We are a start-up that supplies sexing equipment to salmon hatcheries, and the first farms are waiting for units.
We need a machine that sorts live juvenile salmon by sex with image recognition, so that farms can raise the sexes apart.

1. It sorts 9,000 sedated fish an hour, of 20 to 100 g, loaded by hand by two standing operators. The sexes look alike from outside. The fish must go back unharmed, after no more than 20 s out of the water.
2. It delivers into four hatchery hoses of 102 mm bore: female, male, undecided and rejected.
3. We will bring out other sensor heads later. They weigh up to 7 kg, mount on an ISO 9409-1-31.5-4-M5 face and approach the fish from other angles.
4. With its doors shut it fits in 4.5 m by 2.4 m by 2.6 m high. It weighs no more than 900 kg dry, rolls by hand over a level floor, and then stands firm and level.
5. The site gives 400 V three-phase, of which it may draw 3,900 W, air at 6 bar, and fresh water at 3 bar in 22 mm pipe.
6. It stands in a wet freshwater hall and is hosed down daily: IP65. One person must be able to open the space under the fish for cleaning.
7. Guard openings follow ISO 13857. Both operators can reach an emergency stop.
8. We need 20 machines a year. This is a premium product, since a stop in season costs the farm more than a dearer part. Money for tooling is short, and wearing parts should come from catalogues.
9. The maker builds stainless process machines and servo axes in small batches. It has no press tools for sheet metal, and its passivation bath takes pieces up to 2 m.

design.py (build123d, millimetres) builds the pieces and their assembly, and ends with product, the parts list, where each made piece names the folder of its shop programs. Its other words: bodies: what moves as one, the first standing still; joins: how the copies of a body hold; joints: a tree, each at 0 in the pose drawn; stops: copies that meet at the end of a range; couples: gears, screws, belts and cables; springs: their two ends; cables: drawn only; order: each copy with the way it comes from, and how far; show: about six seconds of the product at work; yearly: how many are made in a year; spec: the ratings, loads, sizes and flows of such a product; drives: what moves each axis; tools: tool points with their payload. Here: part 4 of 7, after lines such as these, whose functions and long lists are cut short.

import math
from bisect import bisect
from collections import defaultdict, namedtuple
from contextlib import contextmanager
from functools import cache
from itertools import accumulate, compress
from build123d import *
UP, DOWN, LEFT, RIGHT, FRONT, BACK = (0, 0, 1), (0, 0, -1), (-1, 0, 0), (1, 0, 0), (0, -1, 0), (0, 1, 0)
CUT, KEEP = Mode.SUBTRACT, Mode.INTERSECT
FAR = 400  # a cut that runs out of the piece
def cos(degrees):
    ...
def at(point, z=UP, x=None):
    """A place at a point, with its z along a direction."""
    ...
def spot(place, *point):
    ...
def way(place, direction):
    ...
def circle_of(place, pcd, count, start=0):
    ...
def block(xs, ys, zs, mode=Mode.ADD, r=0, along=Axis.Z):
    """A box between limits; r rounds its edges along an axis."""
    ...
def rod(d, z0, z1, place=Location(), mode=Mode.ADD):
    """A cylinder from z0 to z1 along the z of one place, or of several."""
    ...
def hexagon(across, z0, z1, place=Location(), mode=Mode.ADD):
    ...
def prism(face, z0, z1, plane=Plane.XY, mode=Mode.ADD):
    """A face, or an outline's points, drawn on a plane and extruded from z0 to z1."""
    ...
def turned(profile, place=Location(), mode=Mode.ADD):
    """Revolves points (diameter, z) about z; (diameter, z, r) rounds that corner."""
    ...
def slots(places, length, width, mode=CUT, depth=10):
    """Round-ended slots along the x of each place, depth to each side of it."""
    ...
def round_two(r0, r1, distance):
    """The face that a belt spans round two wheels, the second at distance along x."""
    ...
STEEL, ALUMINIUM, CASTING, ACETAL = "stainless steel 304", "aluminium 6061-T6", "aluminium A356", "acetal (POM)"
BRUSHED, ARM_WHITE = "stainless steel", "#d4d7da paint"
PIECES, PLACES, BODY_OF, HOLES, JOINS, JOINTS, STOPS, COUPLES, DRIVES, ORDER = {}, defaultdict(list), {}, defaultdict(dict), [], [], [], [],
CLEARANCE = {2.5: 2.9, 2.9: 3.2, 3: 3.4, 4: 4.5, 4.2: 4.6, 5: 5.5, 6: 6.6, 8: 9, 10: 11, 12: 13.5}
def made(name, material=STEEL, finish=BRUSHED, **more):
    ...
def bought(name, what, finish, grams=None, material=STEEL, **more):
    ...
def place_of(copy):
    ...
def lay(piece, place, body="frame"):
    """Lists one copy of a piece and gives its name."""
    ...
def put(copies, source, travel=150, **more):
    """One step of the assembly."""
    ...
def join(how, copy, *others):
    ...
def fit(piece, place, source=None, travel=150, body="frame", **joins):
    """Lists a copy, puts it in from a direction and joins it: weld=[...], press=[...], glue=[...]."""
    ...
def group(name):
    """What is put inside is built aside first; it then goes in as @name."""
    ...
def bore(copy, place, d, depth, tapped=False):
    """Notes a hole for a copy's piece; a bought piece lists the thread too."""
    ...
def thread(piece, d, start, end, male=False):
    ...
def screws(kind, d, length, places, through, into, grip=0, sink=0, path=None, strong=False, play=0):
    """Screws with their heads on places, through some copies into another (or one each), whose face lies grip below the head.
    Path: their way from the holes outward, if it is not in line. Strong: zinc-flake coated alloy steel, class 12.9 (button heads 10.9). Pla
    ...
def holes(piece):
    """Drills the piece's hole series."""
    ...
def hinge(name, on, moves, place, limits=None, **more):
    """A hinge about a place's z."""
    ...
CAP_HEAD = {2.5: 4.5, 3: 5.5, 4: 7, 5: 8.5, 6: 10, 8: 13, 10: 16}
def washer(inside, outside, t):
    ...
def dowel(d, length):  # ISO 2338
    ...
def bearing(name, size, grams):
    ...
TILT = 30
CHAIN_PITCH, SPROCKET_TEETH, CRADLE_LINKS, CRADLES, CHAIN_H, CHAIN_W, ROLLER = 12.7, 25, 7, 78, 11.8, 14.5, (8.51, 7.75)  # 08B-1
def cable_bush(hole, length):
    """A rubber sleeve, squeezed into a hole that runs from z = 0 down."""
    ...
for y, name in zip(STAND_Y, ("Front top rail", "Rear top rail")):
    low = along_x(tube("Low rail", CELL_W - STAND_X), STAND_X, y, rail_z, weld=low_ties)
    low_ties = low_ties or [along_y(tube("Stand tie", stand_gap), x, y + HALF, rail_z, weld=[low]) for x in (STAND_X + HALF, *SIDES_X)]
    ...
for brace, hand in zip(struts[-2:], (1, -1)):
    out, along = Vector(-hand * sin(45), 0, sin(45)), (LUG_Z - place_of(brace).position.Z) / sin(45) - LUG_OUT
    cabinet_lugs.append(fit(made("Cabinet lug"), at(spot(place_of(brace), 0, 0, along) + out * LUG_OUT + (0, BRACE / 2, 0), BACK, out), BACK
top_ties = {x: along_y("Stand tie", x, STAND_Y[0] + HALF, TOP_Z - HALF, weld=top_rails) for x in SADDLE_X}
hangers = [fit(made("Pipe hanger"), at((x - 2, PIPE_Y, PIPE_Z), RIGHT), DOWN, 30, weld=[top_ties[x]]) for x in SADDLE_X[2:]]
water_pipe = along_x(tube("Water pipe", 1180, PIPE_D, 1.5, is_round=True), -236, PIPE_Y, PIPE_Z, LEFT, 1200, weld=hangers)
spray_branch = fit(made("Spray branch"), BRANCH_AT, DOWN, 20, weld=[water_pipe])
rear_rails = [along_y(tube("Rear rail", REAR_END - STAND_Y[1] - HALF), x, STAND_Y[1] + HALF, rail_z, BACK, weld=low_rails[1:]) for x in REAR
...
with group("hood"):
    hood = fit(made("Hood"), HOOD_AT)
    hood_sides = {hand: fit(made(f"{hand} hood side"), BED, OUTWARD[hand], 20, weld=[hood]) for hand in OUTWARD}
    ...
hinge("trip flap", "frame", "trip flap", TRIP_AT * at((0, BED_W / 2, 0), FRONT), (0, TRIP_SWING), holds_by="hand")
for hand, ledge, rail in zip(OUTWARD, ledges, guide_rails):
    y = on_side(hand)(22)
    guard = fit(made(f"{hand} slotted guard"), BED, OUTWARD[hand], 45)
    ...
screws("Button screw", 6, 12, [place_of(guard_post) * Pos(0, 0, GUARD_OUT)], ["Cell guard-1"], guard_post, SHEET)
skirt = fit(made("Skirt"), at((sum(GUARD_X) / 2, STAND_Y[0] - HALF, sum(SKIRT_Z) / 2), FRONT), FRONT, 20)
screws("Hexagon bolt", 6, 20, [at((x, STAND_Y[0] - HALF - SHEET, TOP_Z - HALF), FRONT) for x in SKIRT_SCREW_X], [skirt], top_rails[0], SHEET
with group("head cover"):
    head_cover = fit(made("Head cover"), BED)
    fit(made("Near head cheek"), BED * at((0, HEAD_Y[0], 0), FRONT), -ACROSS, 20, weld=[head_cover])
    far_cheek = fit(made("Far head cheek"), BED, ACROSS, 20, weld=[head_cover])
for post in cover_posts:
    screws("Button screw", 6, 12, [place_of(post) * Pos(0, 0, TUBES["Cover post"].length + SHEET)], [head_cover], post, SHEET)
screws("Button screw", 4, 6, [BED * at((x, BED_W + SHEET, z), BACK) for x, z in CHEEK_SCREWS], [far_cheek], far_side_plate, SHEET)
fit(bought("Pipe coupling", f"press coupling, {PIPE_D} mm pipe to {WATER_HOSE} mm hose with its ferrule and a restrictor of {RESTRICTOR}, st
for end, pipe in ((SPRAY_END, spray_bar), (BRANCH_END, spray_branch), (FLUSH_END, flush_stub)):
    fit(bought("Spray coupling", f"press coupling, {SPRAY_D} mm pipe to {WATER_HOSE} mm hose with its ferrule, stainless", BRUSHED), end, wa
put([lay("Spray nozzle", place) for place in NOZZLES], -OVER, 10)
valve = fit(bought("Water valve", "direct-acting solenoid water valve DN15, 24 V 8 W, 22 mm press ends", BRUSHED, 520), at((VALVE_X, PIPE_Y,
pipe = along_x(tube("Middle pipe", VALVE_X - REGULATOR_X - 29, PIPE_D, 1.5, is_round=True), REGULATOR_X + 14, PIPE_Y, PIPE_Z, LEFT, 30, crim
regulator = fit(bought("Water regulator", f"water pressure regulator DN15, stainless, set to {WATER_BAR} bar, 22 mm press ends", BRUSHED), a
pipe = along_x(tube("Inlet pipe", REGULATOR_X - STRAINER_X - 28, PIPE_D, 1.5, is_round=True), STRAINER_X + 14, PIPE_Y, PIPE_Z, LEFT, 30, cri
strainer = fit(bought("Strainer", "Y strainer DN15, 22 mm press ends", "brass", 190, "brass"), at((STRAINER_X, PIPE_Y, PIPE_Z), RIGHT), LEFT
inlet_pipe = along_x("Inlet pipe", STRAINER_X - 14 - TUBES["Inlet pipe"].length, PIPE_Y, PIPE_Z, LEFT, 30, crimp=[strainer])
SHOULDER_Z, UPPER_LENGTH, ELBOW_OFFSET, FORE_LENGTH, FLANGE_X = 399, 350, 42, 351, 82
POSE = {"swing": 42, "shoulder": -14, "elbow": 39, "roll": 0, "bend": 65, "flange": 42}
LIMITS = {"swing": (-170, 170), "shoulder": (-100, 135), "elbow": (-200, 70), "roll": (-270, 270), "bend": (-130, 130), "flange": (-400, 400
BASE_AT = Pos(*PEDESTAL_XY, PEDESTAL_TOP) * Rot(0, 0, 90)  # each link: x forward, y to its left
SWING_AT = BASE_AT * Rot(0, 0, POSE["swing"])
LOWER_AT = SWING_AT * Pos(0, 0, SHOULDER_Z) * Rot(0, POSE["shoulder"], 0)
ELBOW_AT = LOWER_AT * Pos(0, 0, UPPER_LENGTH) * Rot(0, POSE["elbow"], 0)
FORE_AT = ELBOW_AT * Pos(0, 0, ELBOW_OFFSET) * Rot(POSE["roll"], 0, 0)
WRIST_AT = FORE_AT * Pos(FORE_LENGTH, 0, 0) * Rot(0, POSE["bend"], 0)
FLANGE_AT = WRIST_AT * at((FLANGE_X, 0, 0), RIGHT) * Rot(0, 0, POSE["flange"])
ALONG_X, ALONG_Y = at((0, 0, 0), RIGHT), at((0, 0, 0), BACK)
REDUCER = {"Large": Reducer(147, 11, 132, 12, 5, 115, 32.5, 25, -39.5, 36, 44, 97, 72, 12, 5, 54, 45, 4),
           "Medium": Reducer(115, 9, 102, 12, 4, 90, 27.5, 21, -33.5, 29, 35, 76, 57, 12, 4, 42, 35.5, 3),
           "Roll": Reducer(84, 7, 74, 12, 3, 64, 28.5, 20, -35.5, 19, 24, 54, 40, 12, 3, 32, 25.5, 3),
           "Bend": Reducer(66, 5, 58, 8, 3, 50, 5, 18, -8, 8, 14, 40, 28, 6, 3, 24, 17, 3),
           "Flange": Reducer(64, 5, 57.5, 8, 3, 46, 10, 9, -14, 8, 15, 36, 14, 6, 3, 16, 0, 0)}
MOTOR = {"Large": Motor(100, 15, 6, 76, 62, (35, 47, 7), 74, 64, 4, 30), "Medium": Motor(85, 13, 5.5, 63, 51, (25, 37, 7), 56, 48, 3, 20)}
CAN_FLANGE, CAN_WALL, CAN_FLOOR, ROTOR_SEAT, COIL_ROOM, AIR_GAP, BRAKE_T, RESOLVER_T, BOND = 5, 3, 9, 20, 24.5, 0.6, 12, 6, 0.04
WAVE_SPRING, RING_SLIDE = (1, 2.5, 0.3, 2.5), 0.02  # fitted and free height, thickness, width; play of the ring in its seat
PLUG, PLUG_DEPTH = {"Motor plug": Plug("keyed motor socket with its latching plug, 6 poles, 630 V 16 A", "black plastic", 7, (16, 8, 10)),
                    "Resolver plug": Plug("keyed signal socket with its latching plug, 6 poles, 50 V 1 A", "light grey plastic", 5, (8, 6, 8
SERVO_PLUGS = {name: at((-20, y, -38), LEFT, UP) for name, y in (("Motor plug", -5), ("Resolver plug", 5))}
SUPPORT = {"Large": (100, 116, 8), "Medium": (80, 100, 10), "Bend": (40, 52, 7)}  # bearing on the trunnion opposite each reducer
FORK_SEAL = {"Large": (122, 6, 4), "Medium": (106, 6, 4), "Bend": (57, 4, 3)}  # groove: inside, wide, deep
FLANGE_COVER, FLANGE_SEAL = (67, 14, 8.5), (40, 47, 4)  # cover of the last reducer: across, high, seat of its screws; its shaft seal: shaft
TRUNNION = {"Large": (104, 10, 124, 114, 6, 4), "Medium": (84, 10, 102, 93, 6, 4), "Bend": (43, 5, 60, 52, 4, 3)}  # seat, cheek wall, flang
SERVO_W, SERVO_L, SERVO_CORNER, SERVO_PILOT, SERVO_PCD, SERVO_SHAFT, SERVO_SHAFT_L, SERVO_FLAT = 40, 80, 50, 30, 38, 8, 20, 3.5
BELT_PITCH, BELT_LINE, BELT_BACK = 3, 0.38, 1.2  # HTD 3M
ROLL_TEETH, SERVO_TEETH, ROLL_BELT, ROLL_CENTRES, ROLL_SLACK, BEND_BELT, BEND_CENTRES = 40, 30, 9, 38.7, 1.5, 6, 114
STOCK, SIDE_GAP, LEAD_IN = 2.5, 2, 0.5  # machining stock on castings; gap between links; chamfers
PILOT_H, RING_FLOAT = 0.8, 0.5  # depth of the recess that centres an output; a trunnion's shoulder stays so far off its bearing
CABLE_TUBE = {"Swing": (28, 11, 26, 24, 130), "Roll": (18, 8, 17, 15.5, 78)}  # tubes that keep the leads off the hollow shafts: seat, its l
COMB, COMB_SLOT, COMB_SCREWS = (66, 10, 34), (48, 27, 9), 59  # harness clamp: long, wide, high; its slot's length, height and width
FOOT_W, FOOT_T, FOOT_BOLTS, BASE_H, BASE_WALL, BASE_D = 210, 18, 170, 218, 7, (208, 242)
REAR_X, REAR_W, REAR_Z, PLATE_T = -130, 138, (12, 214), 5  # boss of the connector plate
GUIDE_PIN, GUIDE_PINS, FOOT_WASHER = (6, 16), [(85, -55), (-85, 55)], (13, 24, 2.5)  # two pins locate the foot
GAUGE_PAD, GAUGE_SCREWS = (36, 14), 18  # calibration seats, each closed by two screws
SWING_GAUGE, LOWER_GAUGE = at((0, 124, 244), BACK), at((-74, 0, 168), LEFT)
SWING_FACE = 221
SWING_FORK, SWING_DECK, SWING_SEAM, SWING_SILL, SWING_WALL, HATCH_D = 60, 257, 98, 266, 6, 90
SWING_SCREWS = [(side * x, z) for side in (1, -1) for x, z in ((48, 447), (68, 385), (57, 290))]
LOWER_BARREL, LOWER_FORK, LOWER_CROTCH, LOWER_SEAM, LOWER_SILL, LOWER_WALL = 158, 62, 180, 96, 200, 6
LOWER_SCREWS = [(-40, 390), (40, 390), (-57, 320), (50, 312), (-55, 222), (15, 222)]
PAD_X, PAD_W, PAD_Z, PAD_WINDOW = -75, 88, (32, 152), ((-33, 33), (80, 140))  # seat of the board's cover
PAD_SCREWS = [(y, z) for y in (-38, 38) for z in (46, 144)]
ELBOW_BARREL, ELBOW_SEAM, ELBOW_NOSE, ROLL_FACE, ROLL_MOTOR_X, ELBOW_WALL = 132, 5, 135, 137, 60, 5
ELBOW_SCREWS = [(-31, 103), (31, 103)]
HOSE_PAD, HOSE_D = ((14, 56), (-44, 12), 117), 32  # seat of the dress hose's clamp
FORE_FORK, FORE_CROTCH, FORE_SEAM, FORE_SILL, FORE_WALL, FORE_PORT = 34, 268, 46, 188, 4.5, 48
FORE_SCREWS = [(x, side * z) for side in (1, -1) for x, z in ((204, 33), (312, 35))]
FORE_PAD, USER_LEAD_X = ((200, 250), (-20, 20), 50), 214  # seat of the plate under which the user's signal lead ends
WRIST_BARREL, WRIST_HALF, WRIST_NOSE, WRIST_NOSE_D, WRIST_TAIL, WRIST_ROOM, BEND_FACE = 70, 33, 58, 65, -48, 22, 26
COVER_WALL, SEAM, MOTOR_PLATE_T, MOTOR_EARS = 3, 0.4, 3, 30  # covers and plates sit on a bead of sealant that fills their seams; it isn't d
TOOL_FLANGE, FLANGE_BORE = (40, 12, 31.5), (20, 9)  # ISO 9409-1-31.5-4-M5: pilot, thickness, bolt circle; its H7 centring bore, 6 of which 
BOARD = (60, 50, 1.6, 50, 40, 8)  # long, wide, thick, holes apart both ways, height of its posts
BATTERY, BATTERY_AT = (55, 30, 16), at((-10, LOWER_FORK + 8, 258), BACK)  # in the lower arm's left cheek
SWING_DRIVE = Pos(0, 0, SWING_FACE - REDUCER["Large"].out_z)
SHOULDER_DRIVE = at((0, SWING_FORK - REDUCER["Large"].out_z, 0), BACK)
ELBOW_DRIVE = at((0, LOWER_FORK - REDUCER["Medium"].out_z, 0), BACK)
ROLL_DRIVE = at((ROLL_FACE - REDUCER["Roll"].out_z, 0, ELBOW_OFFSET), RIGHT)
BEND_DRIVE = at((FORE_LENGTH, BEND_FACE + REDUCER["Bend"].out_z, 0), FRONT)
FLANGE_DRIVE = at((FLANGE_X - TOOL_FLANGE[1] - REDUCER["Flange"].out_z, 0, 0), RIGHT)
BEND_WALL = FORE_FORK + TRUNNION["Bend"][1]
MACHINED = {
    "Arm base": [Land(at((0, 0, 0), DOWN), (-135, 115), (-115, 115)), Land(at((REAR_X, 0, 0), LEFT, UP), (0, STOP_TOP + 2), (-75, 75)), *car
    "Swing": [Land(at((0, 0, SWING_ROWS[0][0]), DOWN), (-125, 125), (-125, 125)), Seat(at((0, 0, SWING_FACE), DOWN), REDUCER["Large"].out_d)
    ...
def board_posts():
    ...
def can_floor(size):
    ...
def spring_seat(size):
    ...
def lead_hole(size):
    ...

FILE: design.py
def cable_tube_profile(name):
    """Its seat is pressed into the link, down to the collar at z = 0."""
    seat, grip, outside, inside, length = CABLE_TUBE[name]
    return [(inside + 3, 1.5), (seat + 3, 1.5), (seat + 3, 0), (seat + 0.04, 0), (seat + 0.04, 1 - grip), (outside, -grip), (outside, -length), (inside + 0.8, -length), (inside, 0.4 - length), (inside, 0)]


def make_cable_tube(name):
    with BuildPart() as sleeve:
        turned(cable_tube_profile(name))
    return sleeve.part


def make_plug(name):  # socket and plug as one
    long, wide, high = PLUG[name].body
    with BuildPart() as plug:
        rod(PLUG[name].spigot, -PLUG_DEPTH, 0)
        block((-long / 2, long / 2), (-wide / 2, wide / 2), (0, high), r=1.5)
    return plug.part


def make_link_earth_lug():
    with BuildPart() as lug:
        prism(round_two(4.5, 2, 8), 0, 2)
        rod(4, 6, 13, at((0, 0, 2), RIGHT))
        holes("Link earth lug")
    return lug.part


def make_battery():
    long, wide, high = BATTERY
    with BuildPart() as pack:
        block((-long / 2, long / 2), (-wide / 2, wide / 2), (0, high), r=6, along=Axis.X)
        slots([Pos(0, 0, 1)], long + 18, 10, Mode.ADD, 1)
        holes("Battery")
    return pack.part


def make_servo_case():
    with BuildPart() as case:
        block((-SERVO_W / 2, SERVO_W / 2), (-SERVO_W / 2, SERVO_W / 2), (-SERVO_L, 0))
        turned([(0, 0), (SERVO_CORNER, 0), (SERVO_CORNER, -6), (SERVO_CORNER - 3, -6), (SERVO_CORNER - 3, -60), (SERVO_W - 1, -60), (SERVO_W - 1, 2 - SERVO_L), (SERVO_W - 5, -SERVO_L), (0, -SERVO_L)], mode=KEEP)
        rod(SERVO_PILOT, 0, 2.5)
        rod(SERVO_SHAFT + 0.2, -40, 3, mode=CUT)
        for name, place in SERVO_PLUGS.items():
            rod(PLUG[name].spigot, -PLUG_DEPTH, 0, place, CUT)
        holes("Servo case")
    return case.part


def make_servo_shaft():
    with BuildPart() as shaft:
        rod(SERVO_SHAFT - 0.03, -39.9, SERVO_SHAFT_L)  # its flat drives, and retaining compound keeps what sits on it
        block((SERVO_FLAT, 9), (-9, 9), (5, SERVO_SHAFT_L), CUT)
    return shaft.part


def pulley_radius(teeth):
    return teeth * BELT_PITCH / 2 / math.pi - BELT_LINE


def toothed(teeth, width, flanges=(1, -1)):
    """A flanged HTD pulley with the belt's middle on z = 0."""
    r = pulley_radius(teeth)
    rod(2 * r, -width / 2 - 0.4, width / 2 + 0.4)
    rod(1.9, -width, width, circle_of(Location(), 2 * r - 0.6, teeth), CUT)
    for side in flanges:
        rod(2 * r + 4, side * (width / 2 + 0.4), side * (width / 2 + 1))


def servo_pulley(width):
    """Its outer end has no flange, so that it slides into the belt."""
    with BuildPart() as pulley:
        toothed(SERVO_TEETH, width, (-1,))
        with BuildPart(mode=CUT):
            rod(SERVO_SHAFT, -width, width)
            block((SERVO_FLAT, 9), (-9, 9), (-width, width), CUT)
    return pulley.part


def make_roll_motor_pulley():
    return servo_pulley(ROLL_BELT)


def make_bend_motor_pulley():
    return servo_pulley(BEND_BELT)


def input_pulley(size, teeth, width, face):
    """It is screwed to the reducer's input, whose end lies at z = face and centres it."""
    r = REDUCER[size]
    with BuildPart() as pulley:
        toothed(teeth, width)
        rod(r.in_d + 4, width / 2 + 0.5, face + 2.4)
        rod(r.in_d, face, FAR, mode=CUT)
        rod(r.bore, -FAR, FAR, mode=CUT)
        holes(f"{size} pulley")
    return pulley.part


def make_roll_pulley():
    return input_pulley("Roll", ROLL_TEETH, ROLL_BELT, 8)


def make_bend_pulley():
    return input_pulley("Bend", SERVO_TEETH, BEND_BELT, 2)


def belt(teeth, centres, width):
    with BuildPart() as loop:
        prism(round_two(pulley_radius(teeth) + BELT_BACK, pulley_radius(SERVO_TEETH) + BELT_BACK, centres), -width / 2, width / 2)
        prism(round_two(pulley_radius(teeth), pulley_radius(SERVO_TEETH), centres), -width, width, mode=CUT)
    return loop.part


def make_roll_belt():
    return belt(ROLL_TEETH, ROLL_CENTRES, ROLL_BELT)


def make_bend_belt():
    return belt(SERVO_TEETH, BEND_CENTRES, BEND_BELT)


def motor_plate(piece, slot_angle, slot):
    """Its slots set the belt's tension."""
    with BuildPart() as plate:
        prism([(-20, -20, 4), (20, -20, 4), (20, -9, 2), (MOTOR_EARS + 7, -9, 4), (MOTOR_EARS + 7, 9, 4), (20, 9, 2), (20, 20, 4), (-20, 20, 4), (-20, 9, 2), (-MOTOR_EARS - 7, 9, 4), (-MOTOR_EARS - 7, -9, 4), (-20, -9, 2)], 0, MOTOR_PLATE_T)
        rod(SERVO_PILOT + 0.3, 0, MOTOR_PLATE_T, mode=CUT)
        slots([Pos(side * MOTOR_EARS, 0) * Rot(0, 0, slot_angle) for side in (1, -1)], slot, CLEARANCE[4])
        holes(piece)
    return plate.part


def make_roll_motor_plate():
    return motor_plate("Roll motor plate", 90, CLEARANCE[4] + 2 * ROLL_SLACK)


def make_bend_motor_plate():
    return motor_plate("Bend motor plate", 0, 7.5)


def motor_cup_profile():
    r = REDUCER["Flange"]
    return [(r.od, 0), (r.od, -3), (r.body + 4.96, -3), (r.body + 4.96, -19.5), (r.body + 4, -20), (SERVO_PILOT + 0.04, -20), (SERVO_PILOT + 0.04, -15), (r.body, -15), (r.body, -LEAD_IN), (r.body + 1, 0)]


def make_flange_motor_cup():
    with BuildPart() as cup:
        turned(motor_cup_profile())
        holes("Flange motor cup")
    return cup.part

def make_harness_clamp():
    (long, wide, high), (slot, level, gap) = COMB, COMB_SLOT
    with BuildPart() as clamp:
        block((-long / 2, long / 2), (-wide / 2, wide / 2), (0, 4))
        block((-slot / 2 - 2, slot / 2 + 2), (-wide / 2, wide / 2), (0, high))
        slots([at((0, 0, level), BACK)], slot, gap)
        holes("Harness clamp")
    return clamp.part


def make_hose_saddle():
    with BuildPart() as saddle:
        block((-20, 20), (-28, 28), (0, 4), r=4)
        rod(HOSE_D + 8, -20, 20, at((0, -8, HOSE_D / 2 + 4.5), RIGHT))
        rod(HOSE_D + 0.5, -20, 20, at((0, -8, HOSE_D / 2 + 4.5), RIGHT), CUT)
        holes("Hose saddle")
    return saddle.part


def tool_flange_profile():
    d, t, _ = TOOL_FLANGE
    return [(0, -t - PILOT_H), (d - 1, -t - PILOT_H), (d, LEAD_IN - t - PILOT_H), (d, -LEAD_IN), (d - 1, 0), (0, 0)]


def make_tool_flange():
    with BuildPart() as flange:
        turned(tool_flange_profile())
        rod(REDUCER["Flange"].out_d, -FAR, -TOOL_FLANGE[1], mode=CUT)  # centres on the reducer
        rod(FLANGE_BORE[0], -FLANGE_BORE[1], 0, mode=CUT)
        holes("Tool flange")
    return flange.part


# The connector plate: x to the right as seen from the door, y up, z out.
# This machine doesn't use the four air ports, so they are plugged; their tubes to the forearm are left out
AIR_PORTS, SIGNAL_AT, BLANK_AT, NETWORK_AT, POWER_AT = [(x, 174) for x in (-37.5, -12.5, 12.5, 37.5)], (-28, 137), (38, 137), (38, 95), (-17, 62)
POWER_FLANGE, POWER_SCREWS, POWER_HOLE, POWER_HOOD = (80, 43), (70, 32), (48, 35), (60, 43, 45)  # rectangular connector, size 6B
ARM_LEAD, RELEASE_AT = 17, (40, 48)  # 21 cores of 1 mm2; the brake release button
PLATE_SCREWS = [(x, y) for x in (-REAR_W / 2 + 7, REAR_W / 2 - 7) for y in (34, 113, 194)]


def make_connector_plate():
    with BuildPart() as plate:
        block((0.5 - REAR_W / 2, REAR_W / 2 - 0.5), (REAR_Z[0] + 0.5, REAR_Z[1] - 0.5), (0, PLATE_T), r=18)
        block(*((middle - size / 2, middle + size / 2) for middle, size in zip(POWER_AT, POWER_HOLE)), (0, PLATE_T), CUT, 4)
        rod(18, 0, PLATE_T, Pos(*BLANK_AT), CUT)
        holes("Connector plate")
    return plate.part


def make_blanking_plate():
    with BuildPart() as plate:
        block((-20, 20), (-18, 18), (0, 2), r=5)
        holes("Blanking plate")
    return plate.part


def make_air_port():
    with BuildPart() as port:
        hexagon(14, 0, 6)
        rod(11, 6, 13)
        rod(10, -7, 0)
        rod(4, 9, 13, mode=CUT)  # down to its plug
    return port.part


def make_signal_socket():
    with BuildPart() as socket:
        turned([(0, -9), (24, -9), (24, 0), (46, 0), (46, 5), (40, 6), (40, 18), (32, 18), (32, 8), (0, 8)])
    return socket.part


def make_network_plug():
    with BuildPart() as plug:
        turned([(7, -8), (20, -8), (20, 0), (29, 0), (29, 16), (22, 20), (20, 34), (12, 40), (7, 40)])
    return plug.part


def make_release_button():
    with BuildPart() as button:
        turned([(0, -22), (14, -22), (14, -9), (16, -9), (16, 0), (21, 0), (21, 6), (15, 6), (15, 3), (0, 3)])
    return button.part


def make_power_connector():
    with BuildPart() as hood:
        block(*((-size / 2, size / 2) for size in POWER_FLANGE), (0, 5), r=5)
        block(*((-size / 2, size / 2) for size in POWER_HOOD[:2]), (5, POWER_HOOD[2]), r=8)
        hexagon(30, POWER_HOOD[2], POWER_HOOD[2] + 8)
        rod(ARM_LEAD + 0.5, 0, POWER_HOOD[2] + 8, mode=CUT)
        holes("Power connector")
    return hood.part


# ---------------------------------------------------------------- arm: assembly, from the base out

RATIO = {"Large": 100, "Medium": 100, "Roll": 50, "Bend": 80, "Flange": 50}
for size, words, masses in (("Large", "hollow unit 32, 137 N m", (3060, 900, 400)), ("Medium", "hollow unit 25, 67 N m", (1428, 420, 200)), ("Roll", "hollow unit 17, 16 N m", (680, 200, 120)),
                            ("Bend", "flat unit 17, 15 N m", (305, 130, 25)), ("Flange", "flat unit 14, 5.4 N m", (230, 70, 20))):
    for part, finish, grams in zip(("housing", "output", "input"), ("grey steel", "bright steel", "bright steel"), masses):
        bought(f"{size} reducer {part}", f"strain wave reducer, {words}, {RATIO[size]} to 1, bore {REDUCER[size].bore}", finish, grams, "alloy steel")
for size, motor, brake, masses in (("Large", "100 x 15, bore 62, 2.4 N m, 320 V 4.2 A, 5000 rpm", "3 N m, 24 V 9 W, hollow, bore 35", (270, 190, 190, 230, 50, 110, 20, 27, 110)),
                                   ("Medium", "85 x 13, bore 51, 1.4 N m, 320 V 2.6 A, 5000 rpm", "1.5 N m, 24 V 7 W, hollow, bore 25", (165, 130, 120, 135, 28, 60, 14, 22, 135))):
    for part, finish, grams in zip(("stator", "windings", "rotor"), ("steel", "copper", "nickel"), masses):
        bought(f"{size} {part}", f"frameless servo motor {motor}", finish, grams, "copper, potted" if part == "windings" else "steel")
    for part, finish, grams in zip(("brake body", "brake disc"), ("zinc steel", "blackened steel"), masses[3:]):
        bought(f"{size} {part}", f"spring-applied brake {brake} with two flats", finish, grams, "steel")
    for part, finish, grams in zip(("resolver stator", "resolver rotor"), ("black plastic", "steel"), masses[5:]):
        bought(f"{size} {part}", f"pancake resolver, 7 V 10 kHz 20 mA, ratio 0.286, bore {MOTOR[size].bearing[0]}", finish, grams, "steel")
    bearing(f"{size} motor bearing", MOTOR[size].bearing, masses[7])
    bought(f"{size} wave spring", f"wave spring washer for a bearing of {MOTOR[size].bearing[1]}, {WAVE_SPRING[1]} high when free, 60 N at {WAVE_SPRING[0]}", "blackened steel", None, "spring steel", flexible=True)
    bearing(f"{size} support bearing", SUPPORT[size], masses[8])
    made(f"{size} motor can", ALUMINIUM, "aluminium")
    made(f"{size} rotor shaft", "steel C45", "bright steel")
bearing("Bend support bearing", SUPPORT["Bend"], 33)
for size in ("Large", "Medium", "Roll"):
    bought(f"{size} face seal", f"axial face seal {REDUCER[size].od + 2}", "black rubber", None, "rubber FKM")
for size in TRUNNION:
    made(f"{size} trunnion", ALUMINIUM, "aluminium")
    made(f"{size} wear ring")
    bought(f"{size} fork seal", "axial face seal for a groove of {}, {} wide and {} deep".format(*FORK_SEAL[size]), "black rubber", None, "rubber FKM")
for name in MACHINED:
    made(name, CASTING, ARM_WHITE)
for name in ("Swing cover", "Swing cap", "Lower arm left cover", "Lower arm right cover", "Board cover", "Elbow cover", "Forearm cover"):
    made(name, "PA12", ARM_WHITE)
SERVO = "AC servo motor 100 W, 0.32 N m, 6000 rpm, 200 V 0.9 A, with 24 V brake and 7 V resolver, built-in type to the arm maker's drawing, 40 square x 80"
bought("Servo case", SERVO, "black paint", 545, "aluminium")
bought("Servo shaft", SERVO, "bright steel", 24, "steel")


def lay_reducer(size, joint, place, fixed, moving):
    """The reducer's three parts, with the hinge and ratio of its input."""
    parts = [lay(f"{size} reducer {part}", place, body) for part, body in (("housing", fixed), ("output", moving), ("input", f"{joint} rotor"))]
    hinge(f"{joint} rotor", fixed, f"{joint} rotor", place)
    COUPLES.append({"follows": f"{joint} rotor", "drive": joint, "ratio": RATIO[size] * (1 if joint in ("shoulder", "elbow", "bend") else -1), "between": [parts[2], parts[1]], "unit": True})
    return parts


def flange_screws(size, place, through, link, grip, length):
    r = REDUCER[size]
    screws("Cap screw", r.m, length, circle_of(place * Pos(0, 0, r.ft), r.pcd, r.n, 15), through, link, grip, strong=True)


def output_screws(size, place, link, output, grip, length, kind="Cap screw"):
    r = REDUCER[size]
    screws(kind, r.out_m, length, circle_of(place * Pos(0, 0, r.out_z + grip), r.out_pcd, r.out_n), [link], output, grip, strong=True)


def motor_plugs(places, motor, *way_in):
    """Presses each named plug into its place on a motor, and gives the places where their leads begin."""
    for name, place in places.items():
        plug = lay(bought(name, PLUG[name].what, PLUG[name].finish, 3, "PA6"), place_of(motor) * place, BODY_OF[motor])
        join("press", motor, put(plug, None, path=[way(place_of(plug), UP) * (PLUG_DEPTH + 1), *way_in]))
    return [place_of(motor) * place * Pos(0, 0, PLUG[name].body[2]) for name, place in places.items()]


def earth_lug(place, link):
    lug = fit(bought("Link earth lug", "ring lug M4 for 1.5 mm2, tinned, with a toothed washer", "nickel", None, "copper"), place, way(place, UP), 10, BODY_OF[link])
    screws("Button screw", 4, 6, [place * Pos(0, 0, 2)], [lug], link, 2)


def can_lug(size):
    """On the can's back, a quarter turn from the plug."""
    return at((-(MOTOR[size].brake + MOTOR[size].od) / 4 - 1.5, 0, can_floor(size) - CAN_FLOOR), DOWN, FRONT)


def sync_mark(link, point, out):
    """A dimple each side of a joint; the two line up at the axis's zero."""
    bore(link, place_of(link) * at(point, out), 3, 2)


def cartridge(size, joint, place, link, moving, rated, peak, speed):
    """Builds a motor and its reducer on the bench, sets them in a link and gives the output."""
    r, m, floor, fixed, spins = REDUCER[size], MOTOR[size], can_floor(size), BODY_OF[link], f"{joint} rotor"
    out, back = way(place, UP), way(place, DOWN)
    with group(f"{joint} can"):
        can = fit(f"{size} motor can", place, body=fixed)
        socket = lead_hole(size) * at((0, 0, floor - CAN_FLOOR), DOWN)
        bore(can, place * socket, PLUG["Motor plug"].spigot - 0.03, CAN_FLOOR + 1)
        fit(f"{size} wave spring", place * Pos(0, 0, spring_seat(size)), out, 90, fixed)
        stator, _ = put([lay(f"{size} {part}", place, fixed) for part in ("stator", "windings")], out, 90)
        join("glue", stator, can)
        motor_plugs({"Motor plug": socket}, can)
        earth_lug(place * can_lug(size), can)
    with group(f"{joint} drive"):
        case, output, wave = put(lay_reducer(size, joint, place, fixed, moving), None)
        shaft = fit(f"{size} rotor shaft", place, back, 30, spins)
        screws("Cap screw", r.in_m, 25, circle_of(place * at((0, 0, r.in_z - ROTOR_SEAT), DOWN), r.in_pcd, 6), [shaft], wave, ROTOR_SEAT)
        rotor = fit(f"{size} rotor", place, back, 70, spins, glue=[shaft])
        rings = put([lay(f"{size} motor bearing {ring} ring", place * Pos(0, 0, floor - m.bearing[2]), body) for ring, body in (("outer", fixed), ("inner", spins))], back, 40)
        join("press", rings[1], shaft)
        put(f"@{joint} can", back, 110)
        rear = place * Pos(0, 0, floor - CAN_FLOOR)
        brake, _ = put([lay(f"{size} brake body", rear, fixed), lay(f"{size} brake disc", rear, spins)], back, 30)
        resolver, target = put([lay(f"{size} resolver {part}", rear * Pos(0, 0, -BRAKE_T), body) for part, body in (("stator", fixed), ("rotor", spins))], back, 20)
        join("glue", shaft, target)
        screws("Button screw" if size == "Large" else "Cap screw", m.brake_m, 25, circle_of(rear * at((0, 0, -BRAKE_T - RESOLVER_T), DOWN), m.brake_pcd, 3, 30), [resolver, brake], can, BRAKE_T + RESOLVER_T)
    put(f"@{joint} drive", out, 130)
    flange_screws(size, place, [case, can], link, r.ft + CAN_FLANGE, 25)
    fit(f"{size} face seal", place * Pos(0, 0, r.out_z - PILOT_H), out, 20, fixed, press=[link])
    DRIVES.append({"joint": joint, "by": [stator, rotor], "rated": rated, "peak": peak, "speed": speed, "brake": True})
    return output


def fork_seal(size, link, y):
    """In the groove of the barrel's face at y."""
    place = place_of(link) * at((0, y, 0), BACK if y > 0 else FRONT)
    fit(f"{size} fork seal", place, way(place, UP), 10, BODY_OF[link], press=[link])


def wear_ring(size, link, point, mouth):
    """Bonded to the inside of a cheek; it comes in by the fork's mouth."""
    place = place_of(link) * at(point, FRONT if point[1] > 0 else BACK)
    join("glue", put(lay(f"{size} wear ring", place, BODY_OF[link]), None, path=[way(place, UP) * 10, way(place_of(link), mouth) * 200]), link)


def support_bearing(size, link, half, carrier):
    place = place_of(link) * at((0, SUPPORT[size][2] - half, 0), FRONT)
    rings = put([lay(f"{size} support bearing {ring} ring", place, body) for ring, body in (("outer", BODY_OF[link]), ("inner", carrier))], way(place, UP), 20)
    join("press", rings[0], link)
    fork_seal(size, link, -half)
    return rings[1]


def trunnion(size, link, x, z, fork, ring):
    _, wall, _, pcd, count, m = TRUNNION[size]
    place, top = place_of(link) * at((x, -fork - wall, z), FRONT), 3 if size == "Bend" else 4
    axle = fit(f"{size} trunnion", place, way(place, UP), 70, BODY_OF[link], glue=[ring])
    screws("Cap screw", m, 8 if size == "Bend" else 12, circle_of(place * Pos(0, 0, top), pcd, count, 45 if size == "Bend" else 0), [axle], link, top, strong=size == "Bend")


def cover(piece, place, link, side, seam, points, m):
    out = way(place_of(link), (0, side, 0))
    lid = fit(piece, place, out, 60, BODY_OF[link])
    screws("Cap screw", m, 2 * m + 4, [place_of(link) * at((x, side * (seam + m), z), (0, side, 0)) for x, z in points], [lid], link, m, CAP_HEAD[m] + 1)


def cable_tube(name, link, place, travel):
    """Pressed into a link at place; it runs down the place's z through the drive."""
    fit(made(f"{name} cable tube", ALUMINIUM, "aluminium"), place, way(place, UP), travel, BODY_OF[link], press=[link])


def harness_clamp(link, point):
    place = place_of(link) * at(point, FRONT)
    clamp = fit(bought("Harness clamp", "cable comb for nine leads", "black plastic", 18, "PA6"), place, way(place, UP), 60, BODY_OF[link])
    screws("Button screw", 3, 8, circle_of(place * Pos(0, 0, 4), COMB_SCREWS, 2), [clamp], link, 4)


def belt_motor(size, joint, place, turn, belt_z, link):
    """A servo on its plate, with its pulley belt_z along its shaft, built on the bench."""
    fixed, spins = BODY_OF[link], f"{joint} motor"
    with group(f"{joint} motor"):
        case, shaft = put([lay("Servo case", place, fixed), lay("Servo shaft", place, spins)], None)
        plate = fit(made(f"{size} motor plate"), place, way(place, UP), 30, fixed)
        screws("Button screw", 3, 8, circle_of(place * Pos(0, 0, MOTOR_PLATE_T), SERVO_PCD, 4, 45), [plate], case, MOTOR_PLATE_T)
        pulley = fit(bought(f"{size} motor pulley", f"timing pulley HTD 3M, {SERVO_TEETH} teeth, {turn} mm belt, one flange, D bore 8", "aluminium", None, "aluminium"), place * Pos(0, 0, belt_z), way(place, UP), 25, spins, glue=[shaft])
    hinge(spins, fixed, spins, place)
    return case, shaft, plate, pulley


def arm_hinge(joint, on, moves, place):
    hinge(joint, on, moves, place, [limit - POSE[joint] for limit in LIMITS[joint]])


arm_hinge("swing", "frame", "swing", BASE_AT)
arm_hinge("shoulder", "swing", "lower arm", LOWER_AT * ALONG_Y)
arm_hinge("elbow", "lower arm", "elbow housing", ELBOW_AT * ALONG_Y)
arm_hinge("roll", "elbow housing", "forearm", FORE_AT * ALONG_X)
arm_hinge("bend", "forearm", "wrist", WRIST_AT * ALONG_Y)
arm_hinge("flange", "wrist", "tool", FLANGE_AT)

with group("arm"):
    base = fit("Arm base", BASE_AT)
    output = cartridge("Large", "swing", BASE_AT * SWING_DRIVE, base, "swing", 137, 333, 288)
    swing = fit("Swing", SWING_AT, UP, 60, "swing")
    output_screws("Large", SWING_AT * SWING_DRIVE, swing, output, 11, 20)
    cable_tube("Swing", swing, SWING_AT * Pos(0, 0, SWING_FACE + 11), 400)
    fit("Swing cap", SWING_AT * Pos(0, 0, SWING_DECK), UP, 240, "swing", glue=[swing])
    wear_ring("Large", swing, (0, -SWING_FORK, SHOULDER_Z), UP)

    with group("lower arm"):
        lower_arm = fit("Lower arm", LOWER_AT, body="lower arm")
        wear_ring("Medium", lower_arm, (0, -LOWER_FORK, UPPER_LENGTH), UP)
        ring = support_bearing("Large", lower_arm, SWING_FORK - SIDE_GAP, "swing")
        output = cartridge("Large", "shoulder", LOWER_AT * SHOULDER_DRIVE, lower_arm, "swing", 137, 333, 240)
    put("@lower arm", None, path=[way(LOWER_AT, FRONT) * (PILOT_H + 0.4), way(LOWER_AT, UP) * 200])
    output_screws("Large", LOWER_AT * SHOULDER_DRIVE, swing, output, 10, 20)
    trunnion("Large", swing, 0, SHOULDER_Z, SWING_FORK, ring)

    with group("elbow"):
        elbow = fit("Elbow housing", ELBOW_AT, body="elbow housing")
        ring = support_bearing("Medium", elbow, LOWER_FORK - SIDE_GAP, "lower arm")
        output = cartridge("Medium", "elbow", ELBOW_AT * ELBOW_DRIVE, elbow, "lower arm", 67, 157, 300)
        r, place, ahead = REDUCER["Roll"], ELBOW_AT * ROLL_DRIVE, way(ELBOW_AT, RIGHT)
        with group("roll reducer"):
            roll_case, roll_output, wave = put(lay_reducer("Roll", "roll", place, "elbow housing", "forearm"), None)
            pulley_at = place * Pos(0, 0, r.in_z - 8)
            pulley = fit(bought("Roll pulley", f"timing pulley HTD 3M, {ROLL_TEETH} teeth, 9 mm belt, bore 19, six holes", "aluminium", None, "aluminium"), pulley_at, -ahead, 20, "roll rotor")
            screws("Cap screw", 3, 18, circle_of(pulley_at * at((0, 0, -5.5), DOWN), r.in_pcd, 6), [pulley], wave, 13.5)
        put("@roll reducer", ahead, 90)
        flange_screws("Roll", place, [roll_case], elbow, r.ft, 16)
        fit("Roll face seal", place * Pos(0, 0, r.out_z - 0.8), ahead, 20, "elbow housing", press=[elbow])
        loop = put(lay(bought("Roll belt", "timing belt HTD 3M, 9 wide, 183 long", "black rubber", 4, "rubber", flexible=True), pulley_at * Rot(0, 0, 90), "elbow housing"), None, in_place="wound")
        motor_at = ELBOW_AT * at((ROLL_MOTOR_X, 0, ELBOW_OFFSET + ROLL_CENTRES), RIGHT)
        case, shaft, plate, small = belt_motor("Roll", "roll", motor_at, ROLL_BELT, ROLL_DRIVE.position.X + r.in_z - 8 - ROLL_MOTOR_X, elbow)
        put("@roll motor", None, path=[way(ELBOW_AT, DOWN) * ROLL_SLACK, -ahead * 160])  # its pulley enters the slack belt, and it is then drawn up in its slots
        screws("Cap screw", 4, 12, [motor_at * at((side * MOTOR_EARS, 0, 0), DOWN) for side in (1, -1)], [], elbow, MOTOR_PLATE_T)
        SERVO_LEADS = {"roll": motor_plugs(SERVO_PLUGS, case, -ahead * 160)}
        COUPLES.append({"follows": "roll motor", "drive": "roll rotor", "between": [small, pulley], "belt": loop})
        DRIVES.append({"joint": "roll", "by": [case, shaft], "rated": 13.5, "peak": 34, "speed": 400, "brake": True})
    put("@elbow", None, path=[way(LOWER_AT, FRONT) * (PILOT_H + 0.4), way(LOWER_AT, UP) * 200])
    output_screws("Medium", ELBOW_AT * ELBOW_DRIVE, lower_arm, output, 10, 16)
    trunnion("Medium", lower_arm, 0, UPPER_LENGTH, LOWER_FORK, ring)

    forearm = fit("Forearm", FORE_AT, ahead, 40, "forearm")
    output_screws("Roll", ELBOW_AT * ROLL_DRIVE, forearm, roll_output, 8, 16)
    bore(forearm, FORE_AT * at((ROLL_FACE, 0, 0), LEFT), CABLE_TUBE["Roll"][0] - 0.01, 10)
    cable_tube("Roll", forearm, FORE_AT * at((ROLL_FACE + 8, 0, 0), RIGHT), 340)
    fit(bought("Forearm plug", "sealing plug for a 48 mm hole", "grey rubber", 6, "rubber EPDM"), FORE_AT * at((FORE_CROTCH, 0, 0), RIGHT), ahead, 140, "forearm", press=[forearm])
    for side in (1, -1):
        wear_ring("Bend", forearm, (FORE_LENGTH, side * FORE_FORK, 0), RIGHT)
    with group("wrist"):
        wrist = fit("Wrist housing", WRIST_AT, body="wrist")
        fork_seal("Bend", wrist, WRIST_HALF)
        ring = support_bearing("Bend", wrist, WRIST_HALF, "forearm")
    put("@wrist", ahead, 120)
    r, place, left = REDUCER["Bend"], FORE_AT * BEND_DRIVE, way(FORE_AT, BACK)
    bend_case, output, wave = put(lay_reducer("Bend", "bend", place, "forearm", "wrist"), left, 40)
    screws("Cap screw", r.m, 10, circle_of(place * at((0, 0, 0), DOWN), r.pcd, r.n, 22.5), [bend_case], forearm, r.ft, strong=True)
    output_screws("Bend", WRIST_AT * Pos(-FORE_LENGTH, 0, 0) * BEND_DRIVE, wrist, output, BEND_FACE - WRIST_ROOM, 10, "Button screw")
    trunnion("Bend", forearm, FORE_LENGTH, 0, FORE_FORK, ring)
    pulley_at = place * Pos(0, 0, r.in_z - 2)
    pulley = fit(bought("Bend pulley", f"timing pulley HTD 3M, {SERVO_TEETH} teeth, 6 mm belt, bore 8, four holes", "aluminium", None, "aluminium"), pulley_at, left, 20, "bend rotor")
    screws("Button screw", 3, 8, circle_of(pulley_at * at((0, 0, -4), DOWN), r.in_pcd, 4), [pulley], wave, 6)
    motor_at = FORE_AT * at((FORE_LENGTH - BEND_CENTRES, BEND_WALL, 0), BACK)
    case, shaft, plate, small = belt_motor("Bend", "bend", motor_at, BEND_BELT, BEND_DRIVE.position.Y - r.in_z + 2 - BEND_WALL, forearm)
    put("@bend motor", left, 110)
    screws("Cap screw", 4, 12, [motor_at * Pos(side * MOTOR_EARS, 0, MOTOR_PLATE_T) for side in (1, -1)], [], forearm, MOTOR_PLATE_T)
    SERVO_LEADS["bend"] = motor_plugs(SERVO_PLUGS, case, -left * 110)
    loop = put(lay(bought("Bend belt", "timing belt HTD 3M, 6 wide, 318 long", "black rubber", 5, "rubber", flexible=True), pulley_at * Rot(0, 0, 180), "forearm"), None, in_place="wound")
    COUPLES.append({"follows": "bend motor", "drive": "bend rotor", "between": [small, pulley], "belt": loop})
    DRIVES.append({"joint": "bend", "by": [case, shaft], "rated": 15, "peak": 29, "speed": 405, "brake": True})

    r, place, ahead = REDUCER["Flange"], WRIST_AT * FLANGE_DRIVE, way(WRIST_AT, RIGHT)
    with group("flange drive"):
        motor_at = place * Pos(0, 0, -20)
        case, shaft = put([lay("Servo case", motor_at, "wrist"), lay("Servo shaft", motor_at, "flange rotor")], None)
        cup = fit(made("Flange motor cup", ALUMINIUM, "black anodised aluminium"), place, ahead, 40, "wrist")
        screws("Cap screw", 3, 10, circle_of(place * Pos(0, 0, -15), SERVO_PCD, 4, 45), [cup], case, 5)
        flange_case, output, wave = put(lay_reducer("Flange", "flange", place, "wrist", "tool"), ahead, 30)
        join("glue", wave, shaft)
    put("@flange drive", ahead, 120)
    with group("flange cover"):
        lid = fit(made("Flange cover", ALUMINIUM, "black anodised aluminium"), place, body="wrist")
        seal = bought("Flange seal", "radial shaft seal {} x {} x {}".format(*FLANGE_SEAL), "black rubber", None, "rubber FKM")
        fit(seal, place * Pos(0, 0, FLANGE_COVER[1] - 1 - FLANGE_SEAL[2]), -ahead, 20, "wrist", press=[lid])
    put("@flange cover", ahead, 25)
    screws("Cap screw", r.m, 18, circle_of(place * Pos(0, 0, FLANGE_COVER[2]), r.pcd, r.n, 22.5), [lid, flange_case, cup], wrist, FLANGE_COVER[2] + 3, CAP_HEAD[r.m] + 1)
    SERVO_LEADS["flange"] = motor_plugs(SERVO_PLUGS, case)
    DRIVES.append({"joint": "flange", "by": [case, shaft], "rated": 5.4, "peak": 18, "speed": 600, "brake": True})
    tool_flange = fit(made("Tool flange"), FLANGE_AT, ahead, 20, "tool")
    output_screws("Flange", FLANGE_AT * Pos(0, 0, -TOOL_FLANGE[1] - r.out_z), tool_flange, output, TOOL_FLANGE[1] - FLANGE_BORE[1], 8)

    harness_clamp(swing, (6, -SWING_FORK - 8, 280))
    harness_clamp(lower_arm, (-22, -LOWER_FORK - 8, 238))
    SWING_LUG = SWING_AT * at((42, -SWING_FORK - 8, 315), FRONT, DOWN)
    earth_lug(SWING_LUG, swing)
    battery = fit(bought("Battery", "lithium primary battery pack, 7.2 V 2.6 Ah, with its fuse, diode and plug", "black plastic", 48, "PVC"), LOWER_AT * BATTERY_AT, way(LOWER_AT, BACK), 60, "lower arm")
    screws("Button screw", 3, 8, circle_of(place_of(battery) * Pos(0, 0, 2), BATTERY[0] + 9, 2), [battery], lower_arm, 2)
    for link, place in ((swing, SWING_GAUGE), (lower_arm, LOWER_GAUGE)):
        screws("Button screw", 3, 4, circle_of(place_of(link) * place, GAUGE_SCREWS, 2), [], link)
    for link, point, out in ((base, (0, -BASE_D[1] / 2, BASE_H - 6), FRONT), (swing, (0, -122, SWING_FACE + 6), FRONT),
                             (swing, (82.5, SWING_FORK + 5, SHOULDER_Z), RIGHT), (lower_arm, (LOWER_BARREL / 2, 49, 0), RIGHT),
                             (lower_arm, (0, -LOWER_FORK - 5, UPPER_LENGTH + 67.5), UP), (elbow, (0, -56, ELBOW_BARREL / 2), UP),
                             (elbow, (ELBOW_NOSE - 9, -52, ELBOW_OFFSET), FRONT), (forearm, (ROLL_FACE + 4, -52.5, 0), FRONT),
                             (forearm, (FORE_LENGTH, -FORE_FORK - 3, -42.5), DOWN), (wrist, (0, 6 - WRIST_HALF, -WRIST_BARREL / 2), DOWN)):
        sync_mark(link, point, out)
    for side in (1, -1):
        cover("Swing cover", SWING_AT * Rot(0, 0, 90 - 90 * side), swing, side, SWING_SEAM, SWING_SCREWS, 4)
        cover(f"Lower arm {'left' if side > 0 else 'right'} cover", LOWER_AT, lower_arm, side, LOWER_SEAM, LOWER_SCREWS, 4)
        cover("Forearm cover", FORE_AT * Rot(90 - 90 * side, 0, 0), forearm, side, FORE_SEAM, FORE_SCREWS, 3)
    lid = fit("Elbow cover", ELBOW_AT, way(ELBOW_AT, LEFT), 120, "elbow housing")
    screws("Cap screw", 4, 50, [ELBOW_AT * at((ELBOW_SEAM - 41, y, z), LEFT) for y, z in ELBOW_SCREWS], [lid], elbow, 41, 8)
    place = FORE_AT * Pos(sum(FORE_PAD[0]) / 2, 0, FORE_PAD[2])
    plate = fit(made("Forearm plate", "aluminium 5052-H32", ARM_WHITE), place, way(FORE_AT, UP), 20, "forearm")
    bore(forearm, FORE_AT * Pos(USER_LEAD_X, 0, FORE_PAD[2]), 10, 12)
    screws("Button screw", 3, 8, [place * Pos(x, y, 3) for x in (-17, 17) for y in (-12, 12)], [plate], forearm, 3)
    with group("board"):
        lid = fit("Board cover", LOWER_AT * Pos(PAD_X, 0, 0), body="lower arm")
        board = fit(made("Measuring board", "FR4", "green"), LOWER_AT * at((PAD_X + BOARD[5], 0, sum(PAD_WINDOW[1]) / 2), RIGHT), way(LOWER_AT, RIGHT), 20, "lower arm")
        screws("Tapping screw", 2.9, 9.5, [LOWER_AT * at((PAD_X + BOARD[5] + BOARD[2], y, z), RIGHT) for y, z in board_posts()], [board], lid, BOARD[2])
    put("@board", way(LOWER_AT, LEFT), 60)
    screws("Cap screw", 3, 10, [LOWER_AT * at((PAD_X - 4, y, z), LEFT) for y, z in PAD_SCREWS], [lid], lower_arm, 4)

    CONNECTORS_AT = BASE_AT * at((REAR_X, 0, 0), LEFT, FRONT)
    plate = fit(made("Connector plate", "aluminium 5052-H32", ARM_WHITE), CONNECTORS_AT, FRONT, 30)
    face = CONNECTORS_AT * Pos(0, 0, PLATE_T)
    screws("Cap screw", 4, 12, [face * Pos(*p) for p in PLATE_SCREWS], [plate], base, PLATE_T)
    for name, what, finish, grams, m, long, points in (("Air port", "push-in bulkhead fitting M10 for 4 mm tube, with a blanking plug", "nickel", 14, 10, 7, AIR_PORTS), ("Signal socket", "circular socket M24, 19 poles, IP67, capped", "nickel", 70, 24, 9, [SIGNAL_AT]),
                                                       ("Network plug", "sealed bus socket M20, 8 poles, with its plug", "light grey plastic", 30, 20, 8, [NETWORK_AT]),
                                                       ("Release button", "brake release push button M16 with a guard collar, 24 V 3 A, IP67", "nickel", 16, 16, 9, [RELEASE_AT])):
        thread(bought(name, what, finish, grams), m, (0, 0, 0), (0, 0, -long), True)
        put([lay(name, face * Pos(*p)) for p in points], FRONT, 25)
        for p in points:
            bore(plate, face * Pos(*p), m, long + 4, True)
    screws("Button screw", 3, 4, [face * Pos(x, AIR_PORTS[0][1]) for x in (-55, 55)], [], plate)
    lid = fit(made("Blanking plate", "aluminium 5052-H32", ARM_WHITE), face * Pos(*BLANK_AT), FRONT, 20)
    screws("Button screw", 3, 8, [place_of(lid) * Pos(side * 14, side * 12, 2) for side in (1, -1)], [lid], plate, 2)
    connector = fit(bought("Power connector", "heavy-duty connector, size 6B, with a double crimp module of 20 poles and earth, 16 A 500 V, keyed, IP67, with its hood and M25 gland", "#b9bcbf paint", 320, "aluminium"), face * Pos(*POWER_AT), FRONT, 20)
    screws("Cap screw", 4, 12, [place_of(connector) * Pos(i * POWER_SCREWS[0] / 2, j * POWER_SCREWS[1] / 2, 5) for i in (-1, 1) for j in (-1, 1)], [connector], plate, 5)
    place = ELBOW_AT * Pos(sum(HOSE_PAD[0]) / 2, sum(HOSE_PAD[1]) / 2, HOSE_PAD[2])
    saddle = fit(bought("Hose saddle", f"two-part sliding guide for {HOSE_D} mm dress hose, with foot", "black plastic", 45, "PA6"), place, way(ELBOW_AT, UP), 20, "elbow housing")
    screws("Button screw", 4, 10, [place * Pos(x, 22, 4) for x in (-12, 12)], [saddle], elbow, 4)

# ---------------------------------------------------------------- probe tool

TOOL_AT = FLANGE_AT * Rot(0, 180, 0)  # z up, x along the belt
WEDGE_W, WEDGE_D, WEDGE_LEG, WEDGE_TOP, BAR_DROP = 52, 54, 8, (-7, 2), 26
BAR_AT = TOOL_AT * Pos(0, 0, -BAR_DROP) * Rot(TILT, 0, 0)  # the bar's top face, parallel to the bed
BAR_X, BAR_W, BAR_T, HOSE_X = (-296, 160), 64, 6, 126
PROBE_X = [-243 + k * CRADLE_LINKS * CHAIN_PITCH for k in range(3)]
PROBE_Y, ROD_X, ROD_D, ROD_L, PROBE_LEAN, PROBE_CABLE, CABLE_SLOT = -10, 19, 8, 80, 15, 6, 7
GUIDE_X, GUIDE_Y, GUIDE_H, SPRING_POCKET = (-280, -32), (-32, 18), 50, (11, 22)
# One rod of each probe runs in a ball bushing, which the bar shuts into the guide; the other has play, keeps the probe from turning and carries the spring.
# On the slope the slide's weight puts 9 N on the balls, which costs 0.05 N of friction, and the wipers 0.3 N
BUSHING, ROD_PLAY = (15, 45), 0.4  # outside, length
HOLDER_W, HOLDER_HEAD, HOLDER_BODY, HOLDER_Y, PROBE_BODY = 56, 16, (46, 88), (-8, 12), (24, 14, 22, 104)  # probe: wide, thick, from, to
SPRING_D, SPRING_WIRE, SPRING_COILS, SPRING_FREE = 9.6, 0.6, 26, 55  # with its own weight a probe presses with 3 to 4 N in the first half of its travel
SPRING_L = ROD_L - BAR_T - GUIDE_H + SPRING_POCKET[1]
LEAN = Rot(0, -PROBE_LEAN, 0)  # the probe meets the cradle's long flank
CLAMP_SCREWS, PROBE_RIB = [(x, -z) for x in (-17.5, 17.5) for z in (32, 52, 80)], (40, 12)
PROBE_PLAY, PROBE_PROUD = 0.3, 0.15  # a probe has play across its pocket, and stands proud of it so that the clamp squeezes it
DOWEL, DOWEL_HEAD = (5, 10), (4.98, 4.5, 1)  # diamond pin; its head: across, long, width of its two lands


def make_tool_wedge():
    rise = WEDGE_D / 2 * math.tan(math.radians(TILT))
    with BuildPart() as wedge:
        prism([(-WEDGE_D / 2, -BAR_DROP - rise), (WEDGE_D / 2, rise - BAR_DROP), (WEDGE_D / 2, WEDGE_TOP[1]), (-WEDGE_D / 2, WEDGE_TOP[1])], -WEDGE_W / 2, WEDGE_W / 2, Plane.YZ)
        block((WEDGE_LEG - WEDGE_W / 2, WEDGE_W / 2 - WEDGE_LEG), (-FAR, FAR), (-FAR, WEDGE_TOP[0]), CUT)
        rod(TOOL_FLANGE[0] + 0.04, 0, FAR, mode=CUT)  # centres on the flange's pilot
        holes("Tool wedge")
    return wedge.part


def make_dowel():
    """The pilot centres the wedge; the pin's head is relieved along x, toward the pilot's axis, and only keeps it from turning."""
    (d, length), (head, long, land) = DOWEL, DOWEL_HEAD
    with BuildPart() as pin:
        prism([(side * x, side * y) for side in (1, -1) for x, y in ((land / 2, -d / 2), (0.4 * d, 0), (land / 2, d / 2))], 0, long)
        rod(head, 0, long, mode=KEEP)
        rod(d, long, length)
        add(dowel(d, length), mode=KEEP)
    return pin.part


def make_guide_pin():
    return dowel(*GUIDE_PIN)


def make_foot_washer():
    return washer(*FOOT_WASHER)


def cable_slots(xs, y, z0):
    """The probes' cables, whose plugs pass no hole, are laid in from the back."""
    for x in xs:
        block((x - CABLE_SLOT / 2, x + CABLE_SLOT / 2), (y, BAR_W), (z0, 0), CUT)


def make_probe_bar():
    with BuildPart() as bar:
        block(BAR_X, (-BAR_W / 2, BAR_W / 2), (-BAR_T, 0), r=5)
        rod(HOSE_D - 4, -BAR_T, 0, Pos(HOSE_X, 0), CUT)
        rod(PROBE_CABLE + 4, -BAR_T, 0, [Pos(x, PROBE_Y) for x in PROBE_X], CUT)
        rod(ROD_D + 1, -BAR_T, 0, rod_places(), CUT)
        cable_slots(PROBE_X, PROBE_Y, -BAR_T)
        cable_slots([HOSE_X], 0, -BAR_T)
        holes("Probe bar")
    return bar.part


def make_probe_cable_bush():
    return cable_bush(PROBE_CABLE + 4, BAR_T)


def make_hose_bush():
    return cable_bush(HOSE_D - 4, BAR_T)


def rod_places():
    return [Pos(x + side * ROD_X, PROBE_Y) for x in PROBE_X for side in (-1, 1)]


def make_probe_guide():
    with BuildPart() as guide:
        block(GUIDE_X, GUIDE_Y, (-GUIDE_H, 0))
        rod(PROBE_CABLE + 4, -GUIDE_H, 0, [Pos(x, PROBE_Y) for x in PROBE_X], CUT)
        rod(ROD_D + ROD_PLAY, -GUIDE_H, 0, rod_places(), CUT)
        rod(BUSHING[0] - 0.03, -BUSHING[1], 0, rod_places()[::2], CUT)
        rod(SPRING_POCKET[0], -GUIDE_H, SPRING_POCKET[1] - GUIDE_H, rod_places()[1::2], CUT)
        cable_slots(PROBE_X, PROBE_Y, -GUIDE_H)
        holes("Probe guide")
    return guide.part


def make_ball_bushing():  # its balls and wipers are left out
    return washer(ROD_D + 0.02, *BUSHING)


def make_guide_rod():  # shoulder screw ISO 7379
    with BuildPart() as screw:
        turned([(0, -ROD_L - 9), (6, -ROD_L - 9), (6, -ROD_L), (ROD_D - 0.02, -ROD_L), (ROD_D - 0.02, 0), (13, 0), (13, 5.5), (0, 5.5)])
        hexagon(4, 2.5, 5.5, mode=CUT)
    return screw.part


def make_probe_spring():
    with BuildPart() as spring:
        rod(SPRING_D, 0, SPRING_L)
        rod(SPRING_D - 2 * SPRING_WIRE, 0, SPRING_L, mode=CUT)
    return spring.part


def leaning(x, z):
    point = spot(LEAN, x, 0, z)
    return point.X, point.Z


def holder_outline():
    half, (wide, long), head = HOLDER_W / 2, HOLDER_BODY, HOLDER_HEAD
    neck = lambda x: (x / cos(PROBE_LEAN) + head * math.tan(math.radians(PROBE_LEAN)), -head)
    return [(-half, 0, 3), (-half, -head, 3), (*neck(-wide / 2), 6), (*leaning(-wide / 2, -long), 6), (*leaning(wide / 2, -long), 6), leaning(wide / 2, -head - 4), (half, 0, 3)]


def holder_pocket():
    wide, start = PROBE_BODY[0] + PROBE_PLAY, PROBE_BODY[2]
    return [leaning(-wide / 2, -HOLDER_BODY[1] - 9), leaning(wide / 2, -HOLDER_BODY[1] - 9), (*leaning(wide / 2, 6 - start), 4), (6, -HOLDER_HEAD + 2), (6, 9), (-6, 9), (-6, -HOLDER_HEAD + 2), leaning(-wide / 2, -start - 2)]


def make_probe_holder():
    with BuildPart() as holder:
        prism(holder_outline(), -HOLDER_Y[1], -HOLDER_Y[0] - PROBE_PROUD, Plane.XZ)
        prism(holder_pocket(), -HOLDER_Y[0] - PROBE_BODY[1], FAR, Plane.XZ, CUT)
        holes("Probe holder")
    return holder.part


def make_probe_clamp():
    half, (top, _, low) = HOLDER_BODY[0] / 2, [z for _, z in CLAMP_SCREWS[:3]]
    with BuildPart() as clamp:
        block((-half, half), (low - 6, top + 6), (0, 3), r=5)
        slots([Pos(0, (top + low) / 2) * Rot(0, 0, 90)], PROBE_RIB[0] + 0.2, PROBE_RIB[1] + 0.2)
        holes("Probe clamp")
    return clamp.part


def make_probe():
    wide, thick, start, end = PROBE_BODY
    with BuildPart() as probe:
        neck = HOLDER_BODY[1] + 1
        prism([(-wide / 2, -start - 3, 2), (-wide / 2, -neck), (-wide / 2 - 4, -neck - 4), (-wide / 2 - 4, -end, 3), (wide / 2 + 4, -end, 3), (wide / 2 + 4, -neck - 4), (wide / 2, -neck), (wide / 2, -start - 3, 2)], -HOLDER_Y[0] - thick, -HOLDER_Y[0], Plane.XZ)
        rod(PROBE_CABLE + 3, -start - 3, 3 - start, Pos(0, HOLDER_Y[0] + thick / 2))  # strain relief
        slots([at((0, HOLDER_Y[0], (CLAMP_SCREWS[0][1] + CLAMP_SCREWS[2][1]) / 2), BACK, UP)], *PROBE_RIB, Mode.ADD, 2.5)  # keys into the clamp
    return probe.part


def make_hose_socket():
    with BuildPart() as socket:
        turned([(HOSE_D - 4, 0), (62, 0), (62, 8), (44, 8), (44, 22), (52, 26), (52, 44), (40, 56), (HOSE_D + 0.5, 56), (HOSE_D + 0.5, 6), (HOSE_D - 4, 6)])
        for z in (29, 35, 41):  # grooves between its ribs
            turned([(47, z - 1), (54, z - 1), (54, z + 1), (47, z + 1)], mode=CUT)
        holes("Hose socket")
    return socket.part


def slide_joint(name, on, moves, place, travel):
    JOINTS.append({"name": name, "type": "slide", "on": on, "moves": moves, "at": place.position, "axis": way(place, UP), "range": [0, travel], "holds_by": "load"})


SPRINGS, PROBES = [], []
DOWEL_AT = FLANGE_AT * Pos(TOOL_FLANGE[2] / 2, 0, 0)
bore(tool_flange, DOWEL_AT, 5.01, 6)  # 5 H7
